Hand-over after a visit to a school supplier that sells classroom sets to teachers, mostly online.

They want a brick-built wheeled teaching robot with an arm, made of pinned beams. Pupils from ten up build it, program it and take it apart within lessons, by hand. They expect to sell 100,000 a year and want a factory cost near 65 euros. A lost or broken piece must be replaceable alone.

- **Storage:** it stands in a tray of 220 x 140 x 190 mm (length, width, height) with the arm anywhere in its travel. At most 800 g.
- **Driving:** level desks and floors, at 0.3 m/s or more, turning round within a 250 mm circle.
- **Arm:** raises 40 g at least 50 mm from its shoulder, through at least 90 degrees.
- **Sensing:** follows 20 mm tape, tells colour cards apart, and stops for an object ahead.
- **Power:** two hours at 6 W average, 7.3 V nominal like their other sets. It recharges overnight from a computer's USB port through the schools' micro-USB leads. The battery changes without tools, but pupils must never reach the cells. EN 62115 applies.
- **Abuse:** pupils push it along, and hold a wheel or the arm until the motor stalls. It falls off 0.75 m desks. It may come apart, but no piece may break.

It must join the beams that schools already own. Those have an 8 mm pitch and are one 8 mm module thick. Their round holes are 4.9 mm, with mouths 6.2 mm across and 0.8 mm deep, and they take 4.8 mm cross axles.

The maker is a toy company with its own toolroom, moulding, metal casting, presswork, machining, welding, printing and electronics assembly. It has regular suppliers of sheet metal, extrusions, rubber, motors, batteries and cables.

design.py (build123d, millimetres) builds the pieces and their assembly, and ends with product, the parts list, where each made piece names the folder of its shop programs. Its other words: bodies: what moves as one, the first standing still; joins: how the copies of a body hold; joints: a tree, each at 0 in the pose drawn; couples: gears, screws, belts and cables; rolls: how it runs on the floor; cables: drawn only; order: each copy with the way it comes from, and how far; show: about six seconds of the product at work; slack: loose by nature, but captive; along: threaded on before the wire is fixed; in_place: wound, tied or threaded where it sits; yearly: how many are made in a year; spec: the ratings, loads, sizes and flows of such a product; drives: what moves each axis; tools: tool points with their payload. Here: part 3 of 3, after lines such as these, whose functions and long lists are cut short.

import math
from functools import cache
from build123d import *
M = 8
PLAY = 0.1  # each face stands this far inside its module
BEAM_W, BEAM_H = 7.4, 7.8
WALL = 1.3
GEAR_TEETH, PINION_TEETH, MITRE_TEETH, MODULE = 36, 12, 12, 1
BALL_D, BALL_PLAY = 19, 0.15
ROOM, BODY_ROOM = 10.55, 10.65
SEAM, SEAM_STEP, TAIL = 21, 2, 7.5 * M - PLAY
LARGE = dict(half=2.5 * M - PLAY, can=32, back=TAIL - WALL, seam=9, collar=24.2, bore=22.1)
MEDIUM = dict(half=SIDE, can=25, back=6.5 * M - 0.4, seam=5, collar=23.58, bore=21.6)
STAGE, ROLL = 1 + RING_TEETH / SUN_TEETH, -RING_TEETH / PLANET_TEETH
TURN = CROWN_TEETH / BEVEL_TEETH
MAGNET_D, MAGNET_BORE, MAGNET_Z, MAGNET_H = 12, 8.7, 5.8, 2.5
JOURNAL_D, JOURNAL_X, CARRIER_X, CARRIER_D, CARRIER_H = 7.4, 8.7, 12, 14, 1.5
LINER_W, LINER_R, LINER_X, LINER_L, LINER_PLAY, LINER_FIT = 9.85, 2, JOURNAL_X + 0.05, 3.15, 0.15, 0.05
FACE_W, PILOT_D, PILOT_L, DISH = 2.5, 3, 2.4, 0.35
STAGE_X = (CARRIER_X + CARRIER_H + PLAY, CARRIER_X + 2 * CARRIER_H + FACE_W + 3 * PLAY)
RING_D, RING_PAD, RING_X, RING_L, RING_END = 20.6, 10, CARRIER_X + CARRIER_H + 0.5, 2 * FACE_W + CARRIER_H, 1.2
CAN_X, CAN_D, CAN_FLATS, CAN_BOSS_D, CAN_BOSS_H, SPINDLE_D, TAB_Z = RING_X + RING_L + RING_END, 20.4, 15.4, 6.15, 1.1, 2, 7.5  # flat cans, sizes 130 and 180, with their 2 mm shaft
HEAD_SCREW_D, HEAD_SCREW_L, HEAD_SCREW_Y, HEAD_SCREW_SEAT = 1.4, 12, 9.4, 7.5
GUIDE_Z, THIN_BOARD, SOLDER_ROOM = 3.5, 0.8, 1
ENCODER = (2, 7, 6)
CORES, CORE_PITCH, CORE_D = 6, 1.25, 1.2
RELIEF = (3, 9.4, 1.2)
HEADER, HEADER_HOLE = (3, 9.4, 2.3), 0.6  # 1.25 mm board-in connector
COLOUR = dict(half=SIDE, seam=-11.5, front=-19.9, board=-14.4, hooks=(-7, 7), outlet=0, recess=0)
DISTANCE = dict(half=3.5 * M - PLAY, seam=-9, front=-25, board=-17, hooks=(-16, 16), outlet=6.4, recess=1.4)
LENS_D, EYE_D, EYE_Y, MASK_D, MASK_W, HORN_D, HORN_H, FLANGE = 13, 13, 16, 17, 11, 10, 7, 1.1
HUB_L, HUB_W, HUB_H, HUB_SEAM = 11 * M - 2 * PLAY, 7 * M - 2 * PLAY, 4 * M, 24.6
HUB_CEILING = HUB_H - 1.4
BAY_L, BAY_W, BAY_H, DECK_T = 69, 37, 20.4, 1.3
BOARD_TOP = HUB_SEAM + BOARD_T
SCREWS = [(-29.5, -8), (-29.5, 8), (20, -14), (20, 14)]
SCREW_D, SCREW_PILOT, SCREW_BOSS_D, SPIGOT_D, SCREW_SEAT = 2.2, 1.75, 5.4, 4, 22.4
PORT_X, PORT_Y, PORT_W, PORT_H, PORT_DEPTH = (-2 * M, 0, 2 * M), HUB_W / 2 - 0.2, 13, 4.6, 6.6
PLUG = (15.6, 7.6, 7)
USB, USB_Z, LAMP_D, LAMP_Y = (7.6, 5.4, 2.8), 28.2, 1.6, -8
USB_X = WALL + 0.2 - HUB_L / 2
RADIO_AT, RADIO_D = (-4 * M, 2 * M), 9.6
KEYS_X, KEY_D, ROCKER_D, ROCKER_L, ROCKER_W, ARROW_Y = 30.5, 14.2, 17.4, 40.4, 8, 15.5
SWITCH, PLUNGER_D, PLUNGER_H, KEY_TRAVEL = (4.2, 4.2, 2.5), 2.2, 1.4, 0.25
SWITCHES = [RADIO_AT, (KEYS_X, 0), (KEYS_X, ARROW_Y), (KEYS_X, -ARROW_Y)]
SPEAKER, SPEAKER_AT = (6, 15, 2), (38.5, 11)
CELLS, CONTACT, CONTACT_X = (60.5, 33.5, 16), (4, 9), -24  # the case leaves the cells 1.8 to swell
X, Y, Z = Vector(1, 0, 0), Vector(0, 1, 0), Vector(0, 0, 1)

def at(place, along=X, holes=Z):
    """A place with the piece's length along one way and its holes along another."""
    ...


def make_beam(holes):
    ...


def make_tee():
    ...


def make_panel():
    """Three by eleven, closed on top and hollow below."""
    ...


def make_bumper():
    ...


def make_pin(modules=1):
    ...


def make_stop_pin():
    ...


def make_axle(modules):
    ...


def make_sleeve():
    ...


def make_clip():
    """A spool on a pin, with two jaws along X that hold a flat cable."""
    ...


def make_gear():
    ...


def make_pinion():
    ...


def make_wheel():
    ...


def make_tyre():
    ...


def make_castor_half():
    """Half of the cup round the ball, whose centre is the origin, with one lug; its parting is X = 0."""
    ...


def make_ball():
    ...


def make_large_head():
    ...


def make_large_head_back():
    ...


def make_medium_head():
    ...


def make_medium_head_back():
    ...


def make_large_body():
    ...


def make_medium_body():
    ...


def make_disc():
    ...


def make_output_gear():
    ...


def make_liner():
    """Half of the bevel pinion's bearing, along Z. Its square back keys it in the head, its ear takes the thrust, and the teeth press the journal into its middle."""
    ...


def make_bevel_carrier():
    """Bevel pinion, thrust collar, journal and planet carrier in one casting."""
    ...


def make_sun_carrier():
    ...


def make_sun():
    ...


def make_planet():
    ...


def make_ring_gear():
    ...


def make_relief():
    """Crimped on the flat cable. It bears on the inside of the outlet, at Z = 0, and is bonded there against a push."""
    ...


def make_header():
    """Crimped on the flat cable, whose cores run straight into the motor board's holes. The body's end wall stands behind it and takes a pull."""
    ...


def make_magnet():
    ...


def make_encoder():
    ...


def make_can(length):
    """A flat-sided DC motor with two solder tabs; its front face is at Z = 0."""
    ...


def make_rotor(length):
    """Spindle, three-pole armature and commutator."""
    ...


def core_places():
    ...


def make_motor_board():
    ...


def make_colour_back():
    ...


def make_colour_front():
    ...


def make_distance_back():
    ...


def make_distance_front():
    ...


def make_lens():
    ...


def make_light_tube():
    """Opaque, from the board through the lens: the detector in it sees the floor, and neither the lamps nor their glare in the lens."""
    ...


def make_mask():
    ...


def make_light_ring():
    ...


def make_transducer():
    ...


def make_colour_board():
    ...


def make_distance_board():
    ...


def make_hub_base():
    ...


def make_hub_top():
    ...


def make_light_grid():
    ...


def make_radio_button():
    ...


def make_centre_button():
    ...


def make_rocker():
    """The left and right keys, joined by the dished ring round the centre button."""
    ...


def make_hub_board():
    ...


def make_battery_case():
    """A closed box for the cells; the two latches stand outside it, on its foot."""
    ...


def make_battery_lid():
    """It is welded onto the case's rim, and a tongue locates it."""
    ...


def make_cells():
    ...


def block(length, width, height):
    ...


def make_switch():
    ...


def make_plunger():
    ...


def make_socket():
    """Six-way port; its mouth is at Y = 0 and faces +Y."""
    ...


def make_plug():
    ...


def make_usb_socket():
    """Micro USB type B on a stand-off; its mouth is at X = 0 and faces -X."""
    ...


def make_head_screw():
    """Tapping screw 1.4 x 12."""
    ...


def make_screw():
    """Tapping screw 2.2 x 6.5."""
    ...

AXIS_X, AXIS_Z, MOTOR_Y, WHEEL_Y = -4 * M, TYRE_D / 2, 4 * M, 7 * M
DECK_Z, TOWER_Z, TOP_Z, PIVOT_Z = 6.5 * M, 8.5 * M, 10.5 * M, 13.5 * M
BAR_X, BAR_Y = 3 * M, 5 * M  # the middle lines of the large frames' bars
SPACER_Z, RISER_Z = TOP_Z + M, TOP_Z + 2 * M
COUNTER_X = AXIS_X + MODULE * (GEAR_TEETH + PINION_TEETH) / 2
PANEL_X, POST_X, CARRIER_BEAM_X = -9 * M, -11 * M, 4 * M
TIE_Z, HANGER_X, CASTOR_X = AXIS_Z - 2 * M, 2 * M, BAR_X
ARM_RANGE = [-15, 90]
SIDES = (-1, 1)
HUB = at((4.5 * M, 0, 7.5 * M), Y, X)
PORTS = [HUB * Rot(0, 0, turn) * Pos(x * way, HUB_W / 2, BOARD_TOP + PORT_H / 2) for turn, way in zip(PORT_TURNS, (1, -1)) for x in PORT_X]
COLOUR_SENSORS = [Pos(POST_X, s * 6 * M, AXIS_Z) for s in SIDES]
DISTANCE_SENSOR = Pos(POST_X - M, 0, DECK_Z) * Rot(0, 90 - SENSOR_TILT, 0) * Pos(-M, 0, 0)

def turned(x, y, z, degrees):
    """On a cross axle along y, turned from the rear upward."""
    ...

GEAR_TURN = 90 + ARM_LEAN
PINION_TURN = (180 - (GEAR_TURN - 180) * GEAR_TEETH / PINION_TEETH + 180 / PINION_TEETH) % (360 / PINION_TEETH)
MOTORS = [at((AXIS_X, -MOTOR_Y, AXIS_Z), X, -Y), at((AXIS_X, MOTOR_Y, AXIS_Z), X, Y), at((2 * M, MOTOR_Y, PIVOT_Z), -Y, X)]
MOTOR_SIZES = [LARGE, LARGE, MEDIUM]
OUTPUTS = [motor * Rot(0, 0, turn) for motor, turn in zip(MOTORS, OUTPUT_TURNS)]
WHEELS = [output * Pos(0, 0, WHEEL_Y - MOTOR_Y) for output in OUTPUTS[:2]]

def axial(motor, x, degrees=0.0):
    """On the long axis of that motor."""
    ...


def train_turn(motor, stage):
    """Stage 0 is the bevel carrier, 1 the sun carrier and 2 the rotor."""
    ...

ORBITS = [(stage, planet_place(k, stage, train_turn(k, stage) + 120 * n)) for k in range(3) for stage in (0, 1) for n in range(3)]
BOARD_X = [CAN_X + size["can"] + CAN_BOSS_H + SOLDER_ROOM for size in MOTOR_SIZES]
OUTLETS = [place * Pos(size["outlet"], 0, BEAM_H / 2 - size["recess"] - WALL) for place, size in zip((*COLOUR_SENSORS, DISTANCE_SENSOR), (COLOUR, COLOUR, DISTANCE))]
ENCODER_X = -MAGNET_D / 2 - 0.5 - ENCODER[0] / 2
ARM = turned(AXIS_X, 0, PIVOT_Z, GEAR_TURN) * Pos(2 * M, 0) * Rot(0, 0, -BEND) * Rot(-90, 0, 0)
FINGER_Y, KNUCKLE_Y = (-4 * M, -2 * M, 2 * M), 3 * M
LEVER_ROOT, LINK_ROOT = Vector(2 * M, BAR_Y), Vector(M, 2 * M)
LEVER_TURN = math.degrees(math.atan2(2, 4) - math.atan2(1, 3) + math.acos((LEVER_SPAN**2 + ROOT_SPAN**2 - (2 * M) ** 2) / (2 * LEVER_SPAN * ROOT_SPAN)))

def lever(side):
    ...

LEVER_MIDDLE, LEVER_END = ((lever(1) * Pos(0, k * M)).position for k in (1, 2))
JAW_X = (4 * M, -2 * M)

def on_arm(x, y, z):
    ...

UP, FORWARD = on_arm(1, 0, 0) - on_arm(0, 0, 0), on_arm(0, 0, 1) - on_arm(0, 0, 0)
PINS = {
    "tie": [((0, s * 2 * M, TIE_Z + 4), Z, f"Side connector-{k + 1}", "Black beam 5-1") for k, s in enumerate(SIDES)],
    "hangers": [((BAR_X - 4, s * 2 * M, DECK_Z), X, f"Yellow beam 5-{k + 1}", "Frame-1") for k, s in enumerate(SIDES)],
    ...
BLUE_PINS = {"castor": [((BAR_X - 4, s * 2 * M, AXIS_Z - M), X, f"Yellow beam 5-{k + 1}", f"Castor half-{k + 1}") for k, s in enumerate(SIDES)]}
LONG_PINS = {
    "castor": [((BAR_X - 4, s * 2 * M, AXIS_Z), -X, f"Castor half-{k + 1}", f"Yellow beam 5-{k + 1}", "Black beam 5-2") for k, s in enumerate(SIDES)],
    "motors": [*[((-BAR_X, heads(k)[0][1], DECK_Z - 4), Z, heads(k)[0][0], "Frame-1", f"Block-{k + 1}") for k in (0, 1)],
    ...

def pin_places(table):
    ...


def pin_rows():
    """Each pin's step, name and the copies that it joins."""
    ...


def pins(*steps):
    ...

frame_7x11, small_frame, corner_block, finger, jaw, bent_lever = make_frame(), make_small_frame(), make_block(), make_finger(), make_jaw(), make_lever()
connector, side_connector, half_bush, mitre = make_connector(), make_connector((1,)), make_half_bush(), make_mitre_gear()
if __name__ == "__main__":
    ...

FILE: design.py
    large_head, large_head_back, large_body, large_can, large_rotor = make_large_head(), make_large_head_back(), make_large_body(), make_can(LARGE["can"]), make_rotor(LARGE["can"])
    disc, output_gear, magnet, encoder, motor_board = make_disc(), make_output_gear(), make_magnet(), make_encoder(), make_motor_board()
    ring, sun, planet, sun_carrier, bevel_carrier = make_ring_gear(), make_sun(), make_planet(), make_sun_carrier(), make_bevel_carrier()
    castor_half, plunger, head_screw, relief, header = make_castor_half(), make_plunger(), make_head_screw(), make_relief(), make_header()
    liner, light_tube = make_liner(), make_light_tube()
    wheel, tyre, stop_pin, screw, socket, plug, switch = make_wheel(), make_tyre(), make_stop_pin(), make_screw(), make_socket(), make_plug(), make_switch()
    colour_back, colour_front, colour_board, lens, light_ring, transducer = make_colour_back(), make_colour_front(), make_colour_board(), make_lens(), make_light_ring(), make_transducer()
    assembly = Compound(children=[
        *[Pos(0, 0, z) * frame_7x11 for z in (DECK_Z, TOP_Z)],  # Frame
        *[at((-2 * M, s * BAR_Y, TOWER_Z), X, Y) * corner_block for s in SIDES],  # Block
        *[at((BAR_X, s * 4 * M, TOWER_Z), Y, X) * corner_block for s in SIDES],  # Block
        *[at((PANEL_X, s * 4 * M, DECK_Z - M), Y, Z) * corner_block for s in SIDES],  # Block
        *[at((-BAR_X - k * M, -BAR_Y, DECK_Z), Y, X) * make_beam(11) for k in (1, 2, 3)],  # Magenta beam 11
        *[at((CARRIER_BEAM_X, -BAR_Y, z), Y, X) * make_beam(11) for z in (DECK_Z, TOP_Z)],  # Magenta beam 11
        at((-BAR_X - 4 * M, -BAR_Y, DECK_Z), Y, X) * make_beam(11),  # Grey beam 11-1
        at((CARRIER_BEAM_X, -BAR_Y, TOWER_Z), Y, X) * make_beam(11),  # Yellow beam 11-1
        *[at((M, s * 2 * M, TIE_Z), X * s) * side_connector for s in SIDES],  # Side connector
        at((0, -2 * M, TIE_Z + M), Y) * make_beam(5),  # Black beam 5-1
        *[at((HANGER_X, s * 2 * M, DECK_Z), -Z, X) * make_beam(5) for s in SIDES],  # Yellow beam 5
        at((CASTOR_X, -2 * M, AXIS_Z + M), Y, X) * make_beam(5),  # Yellow beam 5-3
        *[at((CASTOR_X, 0, BALL_D / 2), X * s) * castor_half for s in SIDES],  # Castor half
        Pos(CASTOR_X, 0, BALL_D / 2) * make_ball(),  # Ball-1
        Pos(PANEL_X, 0, DECK_Z) * make_panel(),  # Panel-1
        *[at((POST_X, s * BAR_Y, DECK_Z - M), Z, -Y) * side_connector for s in SIDES],  # Side connector
        *[at((POST_X, s * 4 * M, AXIS_Z), X * s) * side_connector for s in SIDES],  # Side connector
        Pos(POST_X - M, 0, AXIS_Z + M) * make_bumper(),  # Bumper-1
        at((POST_X + M, -4 * M, AXIS_Z + M), Y) * make_beam(9),  # Black beam 9-1
        *[at((POST_X - M, s * 4 * M, DECK_Z), X, Y) * make_beam(2) for s in SIDES],  # Black beam 2
        *[at((POST_X, s * 5.5 * M, DECK_Z), -Y * s, X) * stop_pin for s in SIDES],  # Stop pin
        *[place * colour_back for place in COLOUR_SENSORS],  # Colour back
        *[place * colour_front for place in COLOUR_SENSORS],  # Colour front
        *[place * lens for place in COLOUR_SENSORS],  # Lens
        *[place * light_tube for place in COLOUR_SENSORS],  # Light tube
        *[place * Pos(0, 0, COLOUR["board"]) * colour_board for place in COLOUR_SENSORS],  # Colour sensor board
        DISTANCE_SENSOR * make_distance_back(),  # Distance back-1
        DISTANCE_SENSOR * make_distance_front(),  # Distance front-1
        DISTANCE_SENSOR * make_mask(),  # Sensor face-1
        DISTANCE_SENSOR * Pos(0, 0, DISTANCE["board"]) * make_distance_board(),  # Distance sensor board-1
        *[DISTANCE_SENSOR * Pos(0, s * EYE_Y) * light_ring for s in SIDES],  # Light ring
        *[DISTANCE_SENSOR * Pos(0, s * EYE_Y, DISTANCE["board"]) * transducer for s in SIDES],  # Transducer
        at((-BAR_X, -BAR_Y, SPACER_Z)) * make_beam(3),  # Grey beam 3-1
        at((BAR_X, -BAR_Y, SPACER_Z), Y) * make_beam(10),  # Black beam 10-1
        at((-BAR_X, -BAR_Y, RISER_Z)) * make_beam(7),  # Azure beam 7-1
        at((-BAR_X, BAR_Y, SPACER_Z)) * make_beam(7),  # Azure beam 7-2
        *[at((-M, y, SPACER_Z), Y) * small_frame for y in (-2 * M, 3 * M)],  # Small frame
        at((-2 * M, -3 * M, RISER_Z), Y) * make_beam(3),  # Black beam 3-1
        at((0, -3 * M, RISER_Z), Y) * make_beam(3),  # Grey beam 3-2
        at((-2 * M, 2 * M, RISER_Z)) * make_beam(3),  # Grey beam 3-3
        at((COUNTER_X, -2 * M, PIVOT_Z)) * connector,  # Connector-1
        at((COUNTER_X, 2 * M, PIVOT_Z), -X) * side_connector,  # Side connector-7
        at((M, 4 * M, TOP_Z)) * side_connector,  # Side connector-8
        at((0, 0, AXIS_Z), -Y) * side_connector,  # Side connector-9
        at((HANGER_X - M, -2 * M, AXIS_Z), Y, X) * make_beam(5),  # Black beam 5-2
        *[at((AXIS_X, y, PIVOT_Z), X, Y) * make_beam(5) for y in (-3 * M, -M)],  # Magenta beam 5
        at((COUNTER_X, M, PIVOT_Z), X, Y) * make_tee(),  # Tee beam-1
        turned(COUNTER_X, -M / 2, PIVOT_Z, PINION_TURN) * Rot(0, 90, 0) * make_axle(8),  # Axle 8-1
        turned(COUNTER_X, 0, PIVOT_Z, PINION_TURN) * make_pinion(),  # Pinion-1
        turned(COUNTER_X, MOTOR_Y, PIVOT_Z, PINION_TURN) * mitre,  # Mitre gear-1
        OUTPUTS[2] * Pos(0, 0, COUNTER_X - 2 * M) * mitre,  # Mitre gear-2
        OUTPUTS[2] * Rot(0, 90, 0) * make_axle(5),  # Axle 5-1
        at((M, -3 * M, PIVOT_Z + 2 * M), Y) * make_clip(),  # Cable clip-1
        turned(AXIS_X, -M, PIVOT_Z, GEAR_TURN) * Rot(0, 90, 0) * make_axle(8),  # Axle 8-2
        turned(AXIS_X, 0, PIVOT_Z, GEAR_TURN) * make_gear(),  # Arm gear-1
        *[turned(AXIS_X, y, PIVOT_Z, GEAR_TURN) * half_bush for y in (FINGER_Y[0] - 6, FINGER_Y[2] + 6)],  # Yellow half bush
        *[ARM * at((0, y, 0), X, -Y) * finger for y in FINGER_Y],  # Finger
        *[ARM * at((M, s * KNUCKLE_Y, 0), X, -Y) * connector for s in SIDES],  # Connector
        *[ARM * at((M, s * BAR_Y, 2 * M), X, -Y) * connector for s in SIDES],  # Connector
        ARM * at((M, -6 * M, M), Y) * make_beam(13),  # Azure beam 13-1
        ARM * lever(-1) * bent_lever,  # Azure lever-1
        ARM * lever(1) * bent_lever,  # White lever-1
        *[ARM * Pos(0, s * BAR_Y, M) * Rot(0, 0, -s * (90 + LEVER_TURN)) * make_beam(5) for s in SIDES],  # Azure beam 5
        ARM * at(LINK_ROOT + Z * 2 * M, LEVER_END - LINK_ROOT - Z * M) * make_beam(3),  # Azure beam 3-1
        ARM * Pos(LEVER_MIDDLE) * Rot(0, 90, 0) * make_axle(2),  # Axle 2-1
        *[ARM * Pos(LEVER_MIDDLE + Z * 6 * s) * half_bush for s in SIDES],  # Grey half bush
        ARM * at((0, -4 * M, 2 * M)) * make_beam(3),  # Grey beam 3-4
        ARM * at((M, -4 * M, 3 * M)) * make_beam(3),  # Lime beam 3-1
        ARM * Pos(2 * M, -BAR_Y, 3 * M) * make_sleeve(),  # Sleeve-1
        ARM * at((M, -2 * M, 2 * M), Y) * corner_block,  # Black block-1
        *[ARM * at((x, -3 * M, 2 * M), Y, X) * make_beam(3) for x in (3 * M, -M)],  # Black beam 3
        *[ARM * at((x, -3 * M, 2 * M), Y, X) * jaw for x in JAW_X],  # Jaw
        *[place * wheel for place in WHEELS],  # Wheel
        *[place * tyre for place in WHEELS],  # Tyre
        *[place * large_head for place in MOTORS[:2]],  # Large head
        *[place * Rot(180, 0, 0) * large_head_back for place in MOTORS[:2]],  # Large head back
        *[place * large_body for place in MOTORS[:2]],  # Large body
        *[axial(k, CAN_X) * large_can for k in (0, 1)],  # Drive motor
        *[axial(k, CAN_X, train_turn(k, 2)) * large_rotor for k in (0, 1)],  # Drive rotor
        MOTORS[2] * make_medium_head(),  # Medium head-1
        MOTORS[2] * Rot(180, 0, 0) * make_medium_head_back(),  # Medium head back-1
        MOTORS[2] * make_medium_body(),  # Medium body-1
        axial(2, CAN_X) * make_can(MEDIUM["can"]),  # Arm motor-1
        axial(2, CAN_X, train_turn(2, 2)) * make_rotor(MEDIUM["can"]),  # Arm rotor-1
        *[place * disc for place in OUTPUTS],  # Disc
        *[place * output_gear for place in OUTPUTS],  # Output gear
        *[place * Pos(0, 0, MAGNET_Z) * magnet for place in OUTPUTS],  # Magnet
        *[place * Pos(ENCODER_X, 0, ROOM) * encoder for place in MOTORS],  # Encoder
        *[axial(k, BOARD_X[k]) * motor_board for k in (0, 1)],  # Drive motor board
        axial(2, BOARD_X[2]) * motor_board,  # Arm motor board-1
        *[axial(k, BOARD_X[k] + THIN_BOARD) * header for k in range(3)],  # Cable connector
        *[axial(k, RING_X) * ring for k in range(3)],  # Ring gear
        *[axial(k, 0, train_turn(k, 0)) * bevel_carrier for k in range(3)],  # Bevel carrier
        *[axial(k, STAGE_X[0], train_turn(k, 1)) * sun_carrier for k in range(3)],  # Sun carrier
        *[axial(k, STAGE_X[1], train_turn(k, 2)) * sun for k in range(3)],  # Sun
        *[place * planet for _, place in ORBITS],  # Planet
        *[axial(k, LINER_X, turn) * liner for k in range(3) for turn in (0, 180)],  # Bearing liner
        *[place * Pos(0, s * HEAD_SCREW_Y, -HEAD_SCREW_SEAT) * Rot(180, 0, 0) * head_screw for place in MOTORS for s in SIDES],  # Head screw
        *[place * relief for place in OUTLETS],  # Cable relief
        HUB * make_hub_base(),  # Hub base-1
        HUB * make_hub_top(),  # Hub top-1
        HUB * Pos(0, 0, HUB_SEAM) * make_hub_board(),  # Hub board-1
        HUB * make_light_grid(),  # Light grid-1
        HUB * Pos(*RADIO_AT) * make_radio_button(),  # Radio button-1
        HUB * Pos(KEYS_X, 0) * make_centre_button(),  # Centre button-1
        HUB * Pos(KEYS_X, 0) * make_rocker(),  # Rocker-1
        *[HUB * Pos(x, y, BOARD_TOP) * switch for x, y in SWITCHES],  # Switch
        *[HUB * Pos(x, y, BOARD_TOP) * plunger for x, y in SWITCHES],  # Switch plunger
        HUB * Pos(*SPEAKER_AT, BOARD_TOP) * block(*SPEAKER),  # Speaker-1
        HUB * Pos(USB_X, 0, USB_Z) * make_usb_socket(),  # USB socket-1
        HUB * Pos(CONTACT_X, 0, BAY_H - 0.2) * block(*CONTACT, HUB_SEAM - BAY_H + 0.2),  # Battery contact-1
        *[place * Pos(0, PORT_Y - HUB_W / 2) * socket for place in PORTS],  # Port
        *[place * plug for place in PORTS],  # Plug
        *[HUB * Pos(x, y, SCREW_SEAT) * Rot(180, 0, 0) * screw for x, y in SCREWS],  # Screw
        HUB * make_battery_case(),  # Battery case-1
        HUB * make_battery_lid(),  # Battery lid-1
        HUB * make_cells(),  # Battery pack-1
        *[place * make_pin() for place in pin_places(PINS)],  # Pin
        *[place * make_pin() for place in pin_places(BLUE_PINS)],  # Blue pin
        *[place * make_pin(2) for place in pin_places(LONG_PINS)],  # Long pin
    ])


MAGENTA, AZURE, YELLOW, GREY, BLACK = "#b0125c plastic", "#2fb0c8 plastic", "#f4c414 plastic", "#a9adb1 plastic", "#121214 plastic"
WHITE, LIME, GREEN, BLUE = "#f1efeb plastic", "#a6ca1c plastic", "#11884a plastic", "#1667b9 plastic"
COLOURS = {"Magenta": MAGENTA, "Azure": AZURE, "Yellow": YELLOW, "Grey": GREY, "Black": BLACK, "Lime": LIME}
BEAMS = {"Magenta": (5, 11), "Azure": (3, 5, 7, 13), "Yellow": (5, 11), "Grey": (3, 11), "Black": (2, 3, 5, 9, 10), "Lime": (3,)}
POM, GLASS_FILLED, TACTILE = "acetal (POM)", "PA6-GF30", "tactile switch 4.2 x 4.2 x 2.5, 12 V 50 mA"
DRIVE_MOTOR, ARM_MOTOR = "brushed DC motor, 180 size, 7.2 V 1.9 A stall, 7400 rpm, 2 mm D-cut shaft", "brushed DC motor, 130 size, 7.2 V 0.9 A stall, 7830 rpm, 2 mm D-cut shaft"


def made(folder, material, finish):
    return {"folder": folder, "material": material, "finish": finish}


def bought(name, material, finish, grams):
    return {"bought": name, "material": material, "finish": finish, "grams": grams}


def copies(name, count, first=1):
    return [f"{name}-{k}" for k in range(first, first + count)]


def put(names, way=None, travel=130, path=None):
    step = {"put": [names] if isinstance(names, str) else names}
    if path:
        step["path"] = [list(move) for move in path]
    elif way:
        step.update({"from": list(way), "travel": travel})
    return step


def group(name, *steps):
    return {"group": name, "steps": list(steps)}


def point(place, x=0.0, y=0.0, z=0.0):
    return (place * Pos(x, y, z)).position


def way_of(place, way):
    return point(place, *way) - place.position


MOTOR_NAMES = ("left", "right", "arm")
OUTPUT_JOINTS = ("left wheel", "right wheel", "arm motor output")


def motor_parts(k):
    size, kind, n = ("Large", "Drive", k + 1) if k < 2 else ("Medium", "Arm", 1)
    return f"{size} head-{n}", f"{size} head back-{n}", f"{size} body-{n}", f"{kind} motor-{n}", f"{kind} rotor-{n}"


def motor_board_name(k):
    return motor_parts(k)[3].replace("motor", "motor board")


def motor_bodies(k):
    name, n = MOTOR_NAMES[k], k + 1
    return {f"{name} bevel carrier": [f"Bevel carrier-{n}"],
            f"{name} sun carrier": [f"Sun carrier-{n}"],
            f"{name} rotor": [motor_parts(k)[4], f"Sun-{n}"],
            **{f"{name} planet {i + 1}": [f"Planet-{6 * k + i + 1}"] for i in range(6)}}


def motor_joins(k):
    head, back, body, can, rotor = motor_parts(k)
    n = k + 1
    return [[head, body, "snap"], [back, body, "snap"], [f"Encoder-{n}", head, "glue"], [motor_board_name(k), can, "solder"], [f"Cable connector-{n}", motor_board_name(k), "solder"],
            [f"Sun-{n}", rotor, "press"], [f"Disc-{n}", f"Output gear-{n}", "weld"], [f"Magnet-{n}", f"Output gear-{n}", "glue"]]


def hinge(name, on, place, axis, **more):
    return {"name": name, "type": "hinge", "on": on, "moves": name, "at": list(place), "axis": list(axis), **more}


def motor_joints(k):
    name, axis = MOTOR_NAMES[k], way_of(MOTORS[k], X)
    carriers = (f"{name} bevel carrier", f"{name} sun carrier")
    return [hinge(OUTPUT_JOINTS[k], "chassis", MOTORS[k].position, way_of(MOTORS[k], Z)),
            *[hinge(part, "chassis", point(MOTORS[k], x), axis) for part, x in zip((*carriers, f"{name} rotor"), (CARRIER_X - 2, STAGE_X[0] + 1, CAN_X))],
            *[hinge(f"{name} planet {i + 1}", carriers[stage], point(place, z=FACE_W / 2), axis) for i, (stage, place) in enumerate(ORBITS[6 * k:6 * k + 6])]]


def motor_couples(k):
    name, n = MOTOR_NAMES[k], k + 1
    carriers = (f"{name} bevel carrier", f"{name} sun carrier")
    return [{"follows": carriers[0], "drive": OUTPUT_JOINTS[k], "ratio": TURN, "between": [f"Bevel carrier-{n}", f"Output gear-{n}"]},
            {"follows": carriers[1], "drive": carriers[0], "ratio": STAGE, "between": [f"Sun carrier-{n}", f"Planet-{6 * k + 1}"], "planet": True},
            {"follows": f"{name} rotor", "drive": carriers[1], "ratio": STAGE, "between": [f"Sun-{n}", f"Planet-{6 * k + 4}"], "planet": True},
            *[{"follows": f"{name} planet {i + 1}", "drive": carriers[i // 3], "ratio": ROLL, "between": [f"Planet-{6 * k + i + 1}", f"Ring gear-{n}"], "planet": True} for i in range(6)]]


def motor_steps(k):
    head, back, body, can, rotor = motor_parts(k)
    name, n, tail, out = MOTOR_NAMES[k], k + 1, way_of(MOTORS[k], X), way_of(MOTORS[k], Z)
    across = way_of(MOTORS[k], Y)
    return [group(f"{name} lead", put(motor_board_name(k)), put(f"Cable connector-{n}", tail)),
            group(f"{name} train", put([can, rotor]), put(f"@{name} lead", tail), put(f"Ring gear-{n}", -tail), put(f"Sun-{n}", -tail), put(copies("Planet", 3, 6 * k + 4), -tail),
                  put(f"Sun carrier-{n}", -tail), put(copies("Planet", 3, 6 * k + 1), -tail), put(f"Bevel carrier-{n}", -tail),
                  put(f"Bearing liner-{2 * k + 1}", across), put(f"Bearing liner-{2 * k + 2}", -across)),
            group(f"{name} head", put(head), put(f"Encoder-{n}", -out)),
            group(f"{name} motor", put(back), put(f"Output gear-{n}", out), put(f"@{name} train", out), put(f"Magnet-{n}", out), put(f"@{name} head", out),
                  put(copies("Head screw", 2, 2 * k + 1), -out), put(body, tail), put(f"Disc-{n}", out))]

def ribbon(*path):
    """Six cores side by side through points, each with the way that the ribbon's width lies there."""
    spots = [Vector(p) for p, _ in path]
    ways = [((spots[min(k + 1, len(spots) - 1)] - spots[k]).normalized() if k + 1 < len(spots) else Vector()) + ((spots[k] - spots[k - 1]).normalized() if k else Vector()) for k in range(len(spots))]
    ways[1], ways[-3], ways[-2] = ways[0], ways[-1], ways[-1]
    ways, across = [way.normalized() for way in ways], []
    for way, (_, width) in zip(ways, path):
        side = (Vector(width) - way * way.dot(Vector(width))).normalized()
        across.append(-side if across and side.dot(across[-1]) < 0 else side)
    return [{"d": CORE_D, "finish": WHITE, "through": [["chassis", list(p + side * offset), list(way)] for p, side, way in zip(spots, across, ways)]} for offset in core_places()]


def from_port(k):
    return [(point(PORTS[k], y=PLUG[1] + PLAY + out), Y) for out in (0, 1.5)]


def to_motor(k):
    return [(point(MOTORS[k], x), way_of(MOTORS[k], Y)) for x in (TAIL + 0.5, MOTOR_SIZES[k]["back"] - HEADER[2] / 2, BOARD_X[k] + THIN_BOARD)]


def to_sensor(place, size):
    back = BEAM_H / 2 - size["recess"]
    return [(point(place, size["outlet"], 0, z), Y) for z in (back + 0.3, back - WALL - RELIEF[2] / 2, size["board"] + THIN_BOARD)]


def round_motor(s):
    return [((27, s * 48, 36), (1, 0, 1)), ((35, s * 46.5, 29), (0.4, -0.25 * s, 1)), ((38, s * 40, 28), (0.15, -0.15 * s, 1)), ((34.5, s * 33.5, 28), Z)]


def over_strut(y):
    return [((x, y, z), Y) for x, z in ((21, 28.5), (9, 34.5), (-8, 34))]


def to_colour_sensor(k):
    s = SIDES[k]
    return [((-40, s * 8, 28), Y), ((-52, s * 12, 32), (0.4 * s, 1, s)), ((-57, s * 22, 35), Z), ((-57, s * 35, 35), Z), ((-63, s * 45, 35.5), (0, s, -1)), ((-73, s * 48, 39.5), Y), ((-84, s * 48, 38.5), Y),
            *to_sensor(COLOUR_SENSORS[k], COLOUR)]


def encoder_lead(k):
    path = [((ENCODER_X, 2, ROOM - ENCODER[2]), -Z), ((ENCODER_X + 1.5, 4.5, 1.8), (1, 1, 0)), ((0, 6.2, 1.5), X), ((10, 8.5, 1.5), X), ((13, 8.2, 5.5), (0.1, 0, 1)), ((16, 7.7, 9.3), X),
            ((BOARD_X[k] - 6, 7.3, 9.3), X), ((BOARD_X[k], 4.6, 8.6), (1, -0.3, 0))]
    return {"d": 0.4, "finish": "#c9862b plastic", "through": [["chassis", list(point(MOTORS[k], *p)), list(way_of(MOTORS[k], way).normalized())] for p, way in path]}


ARM_COPIES = ["Axle 8-2", "Arm gear-1", *copies("Yellow half bush", 2), *copies("Finger", 3), *copies("Connector", 4, 2), "Azure beam 13-1", "Azure lever-1", "White lever-1", *copies("Azure beam 5", 2),
              "Azure beam 3-1", "Axle 2-1", *copies("Grey half bush", 2), "Grey beam 3-4", "Lime beam 3-1", "Sleeve-1", "Black block-1", *copies("Black beam 3", 2, 2), *copies("Jaw", 2),
              *pins("third finger", "far knuckle", "cross beam", "link", "lime", "fingers", "near knuckle", "upper jaw", "lower jaw")]
SINGLE_PINS = ("left ear", "right ear", "clip")  # their lips hold them in, and their ribs alone keep the angle
BACK = way_of(DISTANCE_SENSOR, Z)

product = {
    "name": "Brick-built wheeled teaching robot with arm",
    "yearly": 100000,
    "pieces": {
        **{f"{colour} beam {holes}": made(f"beam_{holes}", "ABS", COLOURS[colour]) for colour, sizes in BEAMS.items() for holes in sizes},
        "Frame": made("frame", "ABS", MAGENTA), "Small frame": made("small_frame", "ABS", AZURE),
        "Block": made("block", "ABS", MAGENTA), "Black block": made("block", "ABS", BLACK),
        "Tee beam": made("tee", "ABS", MAGENTA), "Finger": made("finger", "ABS", YELLOW), "Jaw": made("jaw", "ABS", YELLOW),
        "Azure lever": made("lever", "ABS", AZURE), "White lever": made("lever", "ABS", WHITE),
        "Panel": made("panel", "ABS", BLACK), "Bumper": made("bumper", "ABS", AZURE),
        "Connector": made("connector", "PA6", GREY), "Side connector": made("side_connector", "PA6", GREY),
        "Pin": made("pin", "PA6", BLACK), "Blue pin": made("pin", "PA6", BLUE), "Long pin": made("long_pin", "PA6", BLUE), "Stop pin": made("stop_pin", "PA6", GREY),
        "Axle 2": made("axle_2", POM, YELLOW), "Axle 5": made("axle_5", POM, GREY), "Axle 8": made("axle_8", "zinc", "zinc"),
        "Yellow half bush": made("half_bush", "PA6", YELLOW), "Grey half bush": made("half_bush", "PA6", GREY),
        "Sleeve": made("sleeve", "PA6", BLACK), "Cable clip": made("clip", "PA6", GREEN),
        "Arm gear": made("gear", "PA6", BLACK), "Pinion": made("pinion", POM, BLACK), "Mitre gear": made("mitre_gear", "PA6", "#d8c08c plastic"),
        "Wheel": made("wheel", "ABS", BLACK), "Tyre": made("tyre", "TPU", "#2fb0c8 rubber"),
        "Castor half": made("castor_half", "ABS", AZURE), "Ball": bought("precision plastic ball 19 mm", POM, WHITE, 5),
        **{f"{size} {part}": made(f"{size} {part}".lower().replace(" ", "_"), "ABS", finish) for size in ("Large", "Medium") for part, finish in (("head", WHITE), ("head back", WHITE), ("body", AZURE))},
        "Disc": made("disc", GLASS_FILLED, AZURE), "Output gear": made("output_gear", GLASS_FILLED, AZURE), "Ring gear": made("ring_gear", POM, BLACK),
        "Bevel carrier": made("bevel_carrier", "zinc", "zinc"), "Sun carrier": made("sun_carrier", POM, WHITE), "Sun": made("sun", POM, WHITE), "Planet": made("planet", "PA6", "#d8c08c plastic"),
        "Head screw": {"bought": f"TAPPING {HEAD_SCREW_D}x{HEAD_SCREW_L}"},
        "Cable relief": bought("crimp-on strain relief collar for 6-core flat cable", "ABS", WHITE, 0.03),
        "Drive motor": bought(DRIVE_MOTOR, "steel", "zinc steel", 21), "Drive rotor": bought(DRIVE_MOTOR, "steel", "copper", 14),
        "Arm motor": bought(ARM_MOTOR, "steel", "zinc steel", 16), "Arm rotor": bought(ARM_MOTOR, "steel", "copper", 10),
        "Magnet": bought(f"diametric ring magnet {MAGNET_D} x {MAGNET_BORE} x {MAGNET_H}", "ferrite", "dark grey", 0.8),
        "Encoder": bought("magnetic absolute angle encoder on a flex lead, 3.3 V", "epoxy", BLACK, 0.2),
        "Drive motor board": made("drive_motor_board", "FR4", "green"), "Arm motor board": made("arm_motor_board", "FR4", "green"),
        "Cable connector": bought("6-way board-in connector, 1.25 mm pitch, crimped on the flat cable, 12 V 2 A", "PA6", WHITE, 0.08),
        "Bearing liner": made("liner", POM, WHITE),
        **{f"{kind} {part}": made(f"{kind}_{part}".lower(), "ABS", finish) for kind in ("Colour", "Distance") for part, finish in (("back", BLACK), ("front", WHITE))},
        "Lens": made("lens", "PC", "clear"), "Light tube": made("light_tube", "ABS", BLACK), "Light ring": made("light_ring", "PC", "clear"), "Sensor face": made("mask", "ABS", BLACK),
        "Colour sensor board": made("colour_board", "FR4", "green"), "Distance sensor board": made("distance_board", "FR4", "green"),
        "Transducer": bought("ultrasonic transducer 40 kHz, 10 mm", "aluminium", "dark grey", 0.8),
        "Hub base": made("hub_base", "ABS", YELLOW), "Hub top": made("hub_top", "ABS", WHITE), "Hub board": made("hub_board", "FR4", "green"),
        "Light grid": made("light_grid", "ABS", WHITE), "Radio button": made("radio_button", "PC", WHITE), "Centre button": made("centre_button", "PC", WHITE), "Rocker": made("rocker", "PC", WHITE),
        "Switch": bought(TACTILE, "PA6", BLACK, 0.08), "Switch plunger": bought(TACTILE, "PA6", GREY, 0.01), "Speaker": bought("micro speaker 15 x 6, 32 ohm 0.3 W", "steel", BLACK, 0.8),
        "USB socket": bought("micro USB type B socket with four through-hole shell legs, 5 V 1.8 A", "steel", "dark grey", 0.3), "Battery contact": bought("3-way spring battery connector, 12 V 5 A", "PA6", BLACK, 0.3),
        "Port": bought("6-way socket, 12 V 2 A", "PA6", GREY, 0.5), "Plug": bought("6-way plug on 250 mm flat cable, 12 V 2 A", "PC", "clear", 5),
        "Screw": {"bought": "TAPPING 2.2x6.5"},
        "Battery case": made("battery_case", "ABS", YELLOW), "Battery lid": made("battery_lid", "ABS", YELLOW),
        "Battery pack": bought("lithium-ion battery 2S 7.3 V 2.1 Ah with protection circuit and thermistor", "aluminium", BLUE, 88),
    },
    "bodies": {
        "chassis": ["Frame-1"],
        **{name: [f"Output gear-{k + 1}", f"Disc-{k + 1}", f"Magnet-{k + 1}", f"Wheel-{k + 1}", f"Tyre-{k + 1}", *pins(name)] for k, name in enumerate(OUTPUT_JOINTS[:2])},
        "arm motor output": ["Output gear-3", "Disc-3", "Magnet-3", "Axle 5-1", "Mitre gear-2"],
        "countershaft": ["Axle 8-1", "Pinion-1", "Mitre gear-1"],
        "arm": ARM_COPIES,
        "ball": ["Ball-1"],
        "radio key": ["Radio button-1", "Switch plunger-1"],
        "centre key": ["Centre button-1", "Switch plunger-2"],
        "arrow keys": ["Rocker-1", *copies("Switch plunger", 2, 3)],
        **{name: parts for k in range(3) for name, parts in motor_bodies(k).items()},
    },
    # Welds are ultrasonic (disc, castor, battery lid); the beads that melt are left off
    "joins": [
        *[[name, other, how] for step, name, joined in pin_rows() for other in (joined[0], joined[-1]) for how in (("snap", "press") if step in SINGLE_PINS else ("snap",))],
        *[[name, other, "press"] for _, name, joined in pin_rows() for other in joined[1:-1]],  # a long pin's ribs grip the middle piece, which lies between its collar and the end piece
        *[[f"Stop pin-{n}", f"Side connector-{n + 2}", "press"] for n in (1, 2)],
        *[[connector_name, other, "snap"] for connector_name, *joined in (
            ("Side connector-1", "Large body-1"), ("Side connector-2", "Large body-2"), ("Side connector-3", "Bumper-1"), ("Side connector-4", "Bumper-1"),
            ("Side connector-5", "Colour back-1"), ("Side connector-6", "Colour back-2"), ("Side connector-7", "Tee beam-1"), ("Connector-1", "Magenta beam 5-1", "Magenta beam 5-2"),
            ("Side connector-8", "Frame-2"), ("Side connector-9", "Black beam 5-2"),
            ("Connector-4", "Azure lever-1", "Azure beam 5-1", "Sleeve-1"), ("Connector-5", "White lever-1", "Azure beam 5-2"),
            ("Stop pin-1", "Black beam 2-1"), ("Stop pin-2", "Black beam 2-2")) for other in joined],
        *[["Axle 8-2", other, "press"] for other in ("Arm gear-1", *copies("Finger", 3), *copies("Yellow half bush", 2))],
        *[["Axle 8-1", other, "press"] for other in ("Pinion-1", "Mitre gear-1")],
        *[["Axle 5-1", other, "press"] for other in ("Disc-3", "Output gear-3", "Mitre gear-2")],
        *[["Axle 2-1", other, "press"] for other in copies("Grey half bush", 2)],
        *[[f"Tyre-{n}", f"Wheel-{n}", "overmould"] for n in (1, 2)],
        *[join for k in range(3) for join in motor_joins(k)],
        *[[f"Colour front-{n}", f"Colour back-{n}", "snap"] for n in (1, 2)], ["Distance front-1", "Distance back-1", "snap"],
        *[[name, "Distance sensor board-1", "solder"] for name in copies("Transducer", 2)],
        *[[name, "Hub board-1", "solder"] for name in (*copies("Port", 6), *copies("Switch", 4), "Speaker-1", "USB socket-1", "Battery contact-1")],
        *[[f"Plug-{n}", f"Port-{n}", "press"] for n in range(1, 7)],  # spring contacts and a detent hold each plug
        *[[name, shell, "glue"] for name, shell in zip(copies("Cable relief", 3), (*copies("Colour back", 2), "Distance back-1"))],
        ["Castor half-1", "Castor half-2", "weld"], ["Battery lid-1", "Battery case-1", "weld"], ["Battery case-1", "Hub base-1", "snap"],
        ["Battery pack-1", "Battery case-1", "glue"],  # double-sided tape on the floor
    ],
    "joints": [
        hinge("arm", "chassis", (AXIS_X, 0, PIVOT_Z), -Y, range=ARM_RANGE),
        hinge("countershaft", "chassis", (COUNTER_X, 0, PIVOT_Z), -Y),
        *[joint for k in range(3) for joint in motor_joints(k)],
        {"name": "ball", "type": "ball", "on": "chassis", "moves": "ball", "at": [CASTOR_X, 0, BALL_D / 2], "axis": [0, 0, 1], "slack": True},
        *[{"name": name, "type": "slide", "on": "chassis", "moves": name, "at": list(point(HUB, *place, HUB_CEILING)), "axis": list(-X), "range": [0, KEY_TRAVEL]}
          for name, place in zip(("radio key", "centre key", "arrow keys"), SWITCHES)],
    ],
    "couples": [
        {"follows": "countershaft", "drive": "arm", "ratio": -GEAR_TEETH / PINION_TEETH, "between": ["Pinion-1", "Arm gear-1"]},
        {"follows": "arm motor output", "drive": "countershaft", "ratio": -1, "between": ["Mitre gear-2", "Mitre gear-1"]},
        *[couple for k in range(3) for couple in motor_couples(k)],
    ],
    # Rated is the working torque, peak the stall torque, and speed is without load. At the wheels the motor turns 42.3 times as fast, at the arm 127 times; each stage passes 0.9.
    "drives": [
        *[{"joint": OUTPUT_JOINTS[k], "by": list(motor_parts(k)[3:]), "rated": 0.08, "peak": 0.25, "speed": 1050} for k in (0, 1)],
        {"joint": "arm", "by": list(motor_parts(2)[3:]), "rated": 0.09, "peak": 0.46, "speed": 369},
    ],
    "tools": [{"on": "Finger-2", "at": list(on_arm(6 * M, FINGER_Y[1], 0)), "payload_kg": 0.04}],
    "rolls": {"along": [-1, 0, 0], "wheels": [["left wheel", "Tyre-1"], ["right wheel", "Tyre-2"]]},
    # Rails: the pack gives 7.3 V, 3.1 A with all motors stalled, through a 5 A fuse to three dual H-bridges, which limit each port to 1.1 A, also when a motor reverses. A PTC on each
    # motor's tabs cuts a lasting stall: it holds 0.5 A and trips at 1 A in a drive motor, 0.35 and 0.7 A in the arm motor. A converter makes 3.3 V, 0.4 A, for the logic, display, sensors and encoders.
    # USB gives 5 V to the charger, which finds the kind of port on the data lines: 0.5 A from a computer, 1.5 A from a wall charger.
    # Each ribbon carries motor 1, motor 2, ground, 3.3 V and two data lines. Ports 1 to 6: left motor, arm motor, right motor,
    # left colour sensor, distance sensor, right colour sensor. Each encoder's flex ends on its motor board. The centre button starts the converter; pressed again it
    # stops the program and puts the bridges to sleep, and held down it switches off.
    # Each ribbon is twisted on its way so that pin 1 of its plug reaches pad 1 of its board
    "cables": [
        *ribbon(*from_port(0), ((66, -17, 106), Y), ((64, -22, 115.5), (0.3, 1, 0.3)), ((58, -30, 120), (1, -0.8, 0)), ((51, -39, 116), (1, -0.5, 0)), ((46, -46, 106), (1, -0.2, 0)), ((42, -49, 92), X), ((39.5, -49, 73), X),
                ((35, -48, 63), X), ((32, -42, 60), X), ((32, -28, 60), X), ((31, -18.5, 61), (0.7, 0.4, 0.5)), ((24, -13.5, 61), (0.1, 0.5, 0.4)), ((14.5, -18.5, 61), (0.4, -0.3, -0.9)), ((12, -30, 60.5), X), ((12, -43, 60.5), X), ((12, -48, 55), X),
                ((17, -48, 46), (1, 0, 0.7)), *round_motor(-1), *to_motor(0)),
        *ribbon(*from_port(1), ((60, -1, 110), Y), ((53, -4, 122), Y), ((45, -8, 130), Y), ((37, -11, 132.5), Y), ((26, -14.5, 129), Y), ((14, -16.2, 124.3), Y), ((4.5, -16.2, 124), (0.2, 1, 0)), ((-2, -13.5, 124.5), (0.8, 0.7, -0.3)), ((-4, -8, 124), (1, -0.1, -0.3)),
                ((-1, -1, 121), (0.2, -1, -0.6)), ((2, 0, 113), Y), ((2, 0, 101), Y), ((3, 0, 90), (-0.6, 1, 0)), ((4, -7, 83.5), X), ((4, -25, 83.5), X), ((4, -32, 90), X), ((3, -32, 98), X), ((4.5, -34.5, 106.5), (0.7, -0.5, -0.8)),
                ((10.5, -37.5, 110), Z), ((15.5, -34.5, 109.5), (-0.1, 0.2, 1)), *to_motor(2)),
        *ribbon(*from_port(2), ((65, 16, 106), Y), ((57.5, 17, 115), Y), ((48, 20, 112), Y), ((43, 27, 102), (1, 1, 0)), ((41, 39, 95), X), ((38, 48, 87), X),
                ((33, 49, 77.5), (1, 1, 0)), ((28, 49, 68), Y), ((24.5, 49, 59), (-1, 1, 0)), ((22, 48, 50), X), *round_motor(1), *to_motor(1)),
        *ribbon(*from_port(3), ((60, -15.5, 16.5), Y), ((52, -14, 14.5), Y), ((42, -11, 18), Y), ((31, -8, 26), Y), *over_strut(-M), *to_colour_sensor(0)),
        *ribbon(*from_port(4), ((60, 0, 15.5), Y), ((50, 0, 12), Y), ((41, 0, 16.5), Y), ((32, 0, 25.5), Y), *over_strut(0), ((-22, 0, 34), (0, 1, 1)), ((-36, 0, 35.5), Z), ((-51, 0, 39.5), (0, -1, 1)),
                ((-66, 0, 43.5), Y), ((-81, 0, 43.5), Y), ((-84.5, 0, 48), Y), ((-89, 0, 55), Y), *to_sensor(DISTANCE_SENSOR, DISTANCE)),
        *ribbon(*from_port(5), ((60, 15.5, 17), Y), ((52, 14, 16), Y), ((42, 11, 20), Y), ((31, 8, 26.5), Y), *over_strut(M), *to_colour_sensor(1)),
        *[encoder_lead(k) for k in range(3)],
    ],
    # Each cable is threaded through its shell, given its connector or relief and soldered to its board in the open; then the shell slides up the cable and is closed; cables have no step here
    "order": [
        *[step for k in range(3) for step in motor_steps(k)],
        *[group(f"colour sensor {n}", put(f"Colour front-{n}"), put(f"Lens-{n}", Z), put(f"Light tube-{n}", Z), put(f"Colour sensor board-{n}", Z), put(f"Cable relief-{n}", Z), put(f"Colour back-{n}", Z), put(f"Side connector-{n + 4}", -Y * s)) for n, s in ((1, -1), (2, 1))],
        group("sonar board", put("Distance sensor board-1"), put(copies("Transducer", 2), -BACK)),
        group("distance sensor", put("Distance front-1"), put("Sensor face-1", BACK), put(copies("Light ring", 2), BACK), put("@sonar board", BACK), put("Cable relief-3", BACK), put("Distance back-1", BACK),
              put(pins("left ear"), -Y), put("Black beam 2-1", -Y), put(pins("right ear"), Y), put("Black beam 2-2", Y)),
        group("main board", put("Hub board-1"), put([*copies("Port", 6), *copies("Switch", 4), *copies("Switch plunger", 4), "Speaker-1", "USB socket-1", "Light grid-1"], X), put("Battery contact-1", -X)),
        group("hub shell", put("Hub top-1"), put(["Radio button-1", "Rocker-1"], -X), put("Centre button-1", -X), put("@main board", -X), put("Hub base-1", -X), put(copies("Screw", 4), -X)),
        group("battery", put("Battery case-1"), put("Battery pack-1", X), put("Battery lid-1", X)),
        group("hub", put("@hub shell"), put("@battery", -X)),
        *[group(name, put(f"Wheel-{k + 1}"), {"put": [f"Tyre-{k + 1}"], "in_place": "poured"}) for k, name in enumerate(("left tyre", "right tyre"))],  # the tyre is injected as a second shot
        group("castor", put("Castor half-1"), put("Ball-1", X), put("Castor half-2", X)),
        group("hangers", put("Yellow beam 5-3"), put(pins("brace"), -X), put(copies("Yellow beam 5", 2), -X), put(pins("castor", "hangers"), X), put("@castor", X),
              put("Black beam 5-2", -X), put("Side connector-9", -X)),
        group("deck", put("Frame-1"), put("@hangers", path=(-X * 18, -Z * 60))),
        group("tie", put("Black beam 5-1"), put(pins("tie"), -Z), put(copies("Side connector", 2), -Z)),
        group("nose", put("Panel-1"), put(pins("panel"), -Z), put(copies("Block", 2, 5), -Z), put(pins("posts"), -X), put(copies("Side connector", 2, 3), -X), put("Bumper-1", -X),
              put(pins("bumper", "colour sensors"), -Z), put("Black beam 9-1", -Z), put("@colour sensor 1", -Z), put("@colour sensor 2", -Z), put("@distance sensor", Z), put("Stop pin-1", -Y), put("Stop pin-2", Y)),
        group("near support", put("Connector-1"), put("Magenta beam 5-1", -Y), put("Magenta beam 5-2", Y)),
        group("upper frame", put("Frame-2"), put("Side connector-8", path=(-Y * 12, Z * 30))),
        group("far spacer", put("Small frame-2"), put(pins("stem"), -Y)),
        group("third finger", put("Finger-3"), put(pins("third finger"), Y), put("Connector-3", Y)),
        group("near levers", put("Connector-4"), put(["Azure lever-1", "Azure beam 5-1"], -FORWARD), put("Sleeve-1", FORWARD)),
        group("far levers", put("Connector-5"), put(["White lever-1", "Azure beam 5-2"], -FORWARD), put(["Axle 2-1", *pins("link")], FORWARD), put("Grey half bush-1", -FORWARD), put("Grey half bush-2", FORWARD)),
        group("jaws", put("Black block-1"), put(pins("upper jaw"), UP), put("Black beam 3-2", UP), put("Jaw-1", UP), put(pins("lower jaw"), -UP), put("Black beam 3-3", -UP), put("Jaw-2", -UP)),
        group("arm", put("Finger-1"), put(pins("fingers"), Y), put("Connector-2", Y), put("Finger-2", Y), put(pins("near knuckle"), FORWARD), put("Azure beam 13-1", FORWARD), put(pins("far knuckle"), -FORWARD),
              put("@third finger", -FORWARD), put(pins("cross beam"), FORWARD), put("@near levers", FORWARD), put("@far levers", FORWARD), put(["Azure beam 3-1", "Grey beam 3-4"], FORWARD), put("@jaws", FORWARD),
              put(pins("lime"), FORWARD), put("Lime beam 3-1", FORWARD)),
        put("@left motor"), put("@tie", Y), put("@right motor", Y), put(pins("motors", "strut"), Z), put("@deck", Z),
        put(pins("first deck beams"), -X), put("Magenta beam 11-1", -X), put("Magenta beam 11-2", -X), put(pins("last deck beams"), -X), put("Magenta beam 11-3", -X), put("Grey beam 11-1", -X),
        put(pins("nose"), -X), put("@nose", -X), put(pins("deck"), Z), put(copies("Block", 4), Z), put(pins("tower"), Z), put("@upper frame", Z), put(pins("top"), Z),
        put(["Grey beam 3-1", "Black beam 10-1", "Azure beam 7-2", "Small frame-1"], Z), put("@far spacer", Z), put(pins("spacers"), Z), put(["Azure beam 7-1", "Black beam 3-1", "Grey beam 3-2", "Grey beam 3-3"], Z),
        put("Side connector-7", Z), put("Tee beam-1", path=(-Y * M, Z * 60)), put(pins("risers"), Z), put("@near support", Z), put("Pinion-1", Z), put("Axle 8-1", -Y), put("Mitre gear-1", Y),
        put("@arm motor", Z), put("Mitre gear-2", Y), put("Axle 5-1", X), put(pins("clip"), Z), put("Cable clip-1", Z),
        put("Arm gear-1", -X), put("@arm", -X), put("Axle 8-2", -Y), put("Yellow half bush-1", -Y), put("Yellow half bush-2", Y),
        put(pins("rear"), X), put(["Magenta beam 11-4", "Magenta beam 11-5", "Yellow beam 11-1"], X), put(pins("hub"), X), put("@hub", X), put(copies("Plug", 3), Z), put(copies("Plug", 3, 4), -Z),
        put(pins("left wheel"), -Y), put("@left tyre", -Y), put(pins("right wheel"), Y), put("@right tyre", Y),
    ],
    "show": [
        {"move": {"arm": 85}, "seconds": 1.2}, {"move": {"roll": 120}, "seconds": 1.5}, {"move": {"arm": -10}, "seconds": 1.3},
        {"move": {"roll": 0}, "seconds": 1.5}, {"move": {"arm": 0}, "seconds": 0.5},
    ],
    "spec": {"size": [195, 126, 169], "grams": 700, "volts": 7.3, "watts": 6, "run_hours": 2,
             "loads": [{"joint": "left wheel", "newton_metres": 0.25}, {"joint": "arm", "newton_metres": 0.46}]},  # held by hand until the motor stalls
}
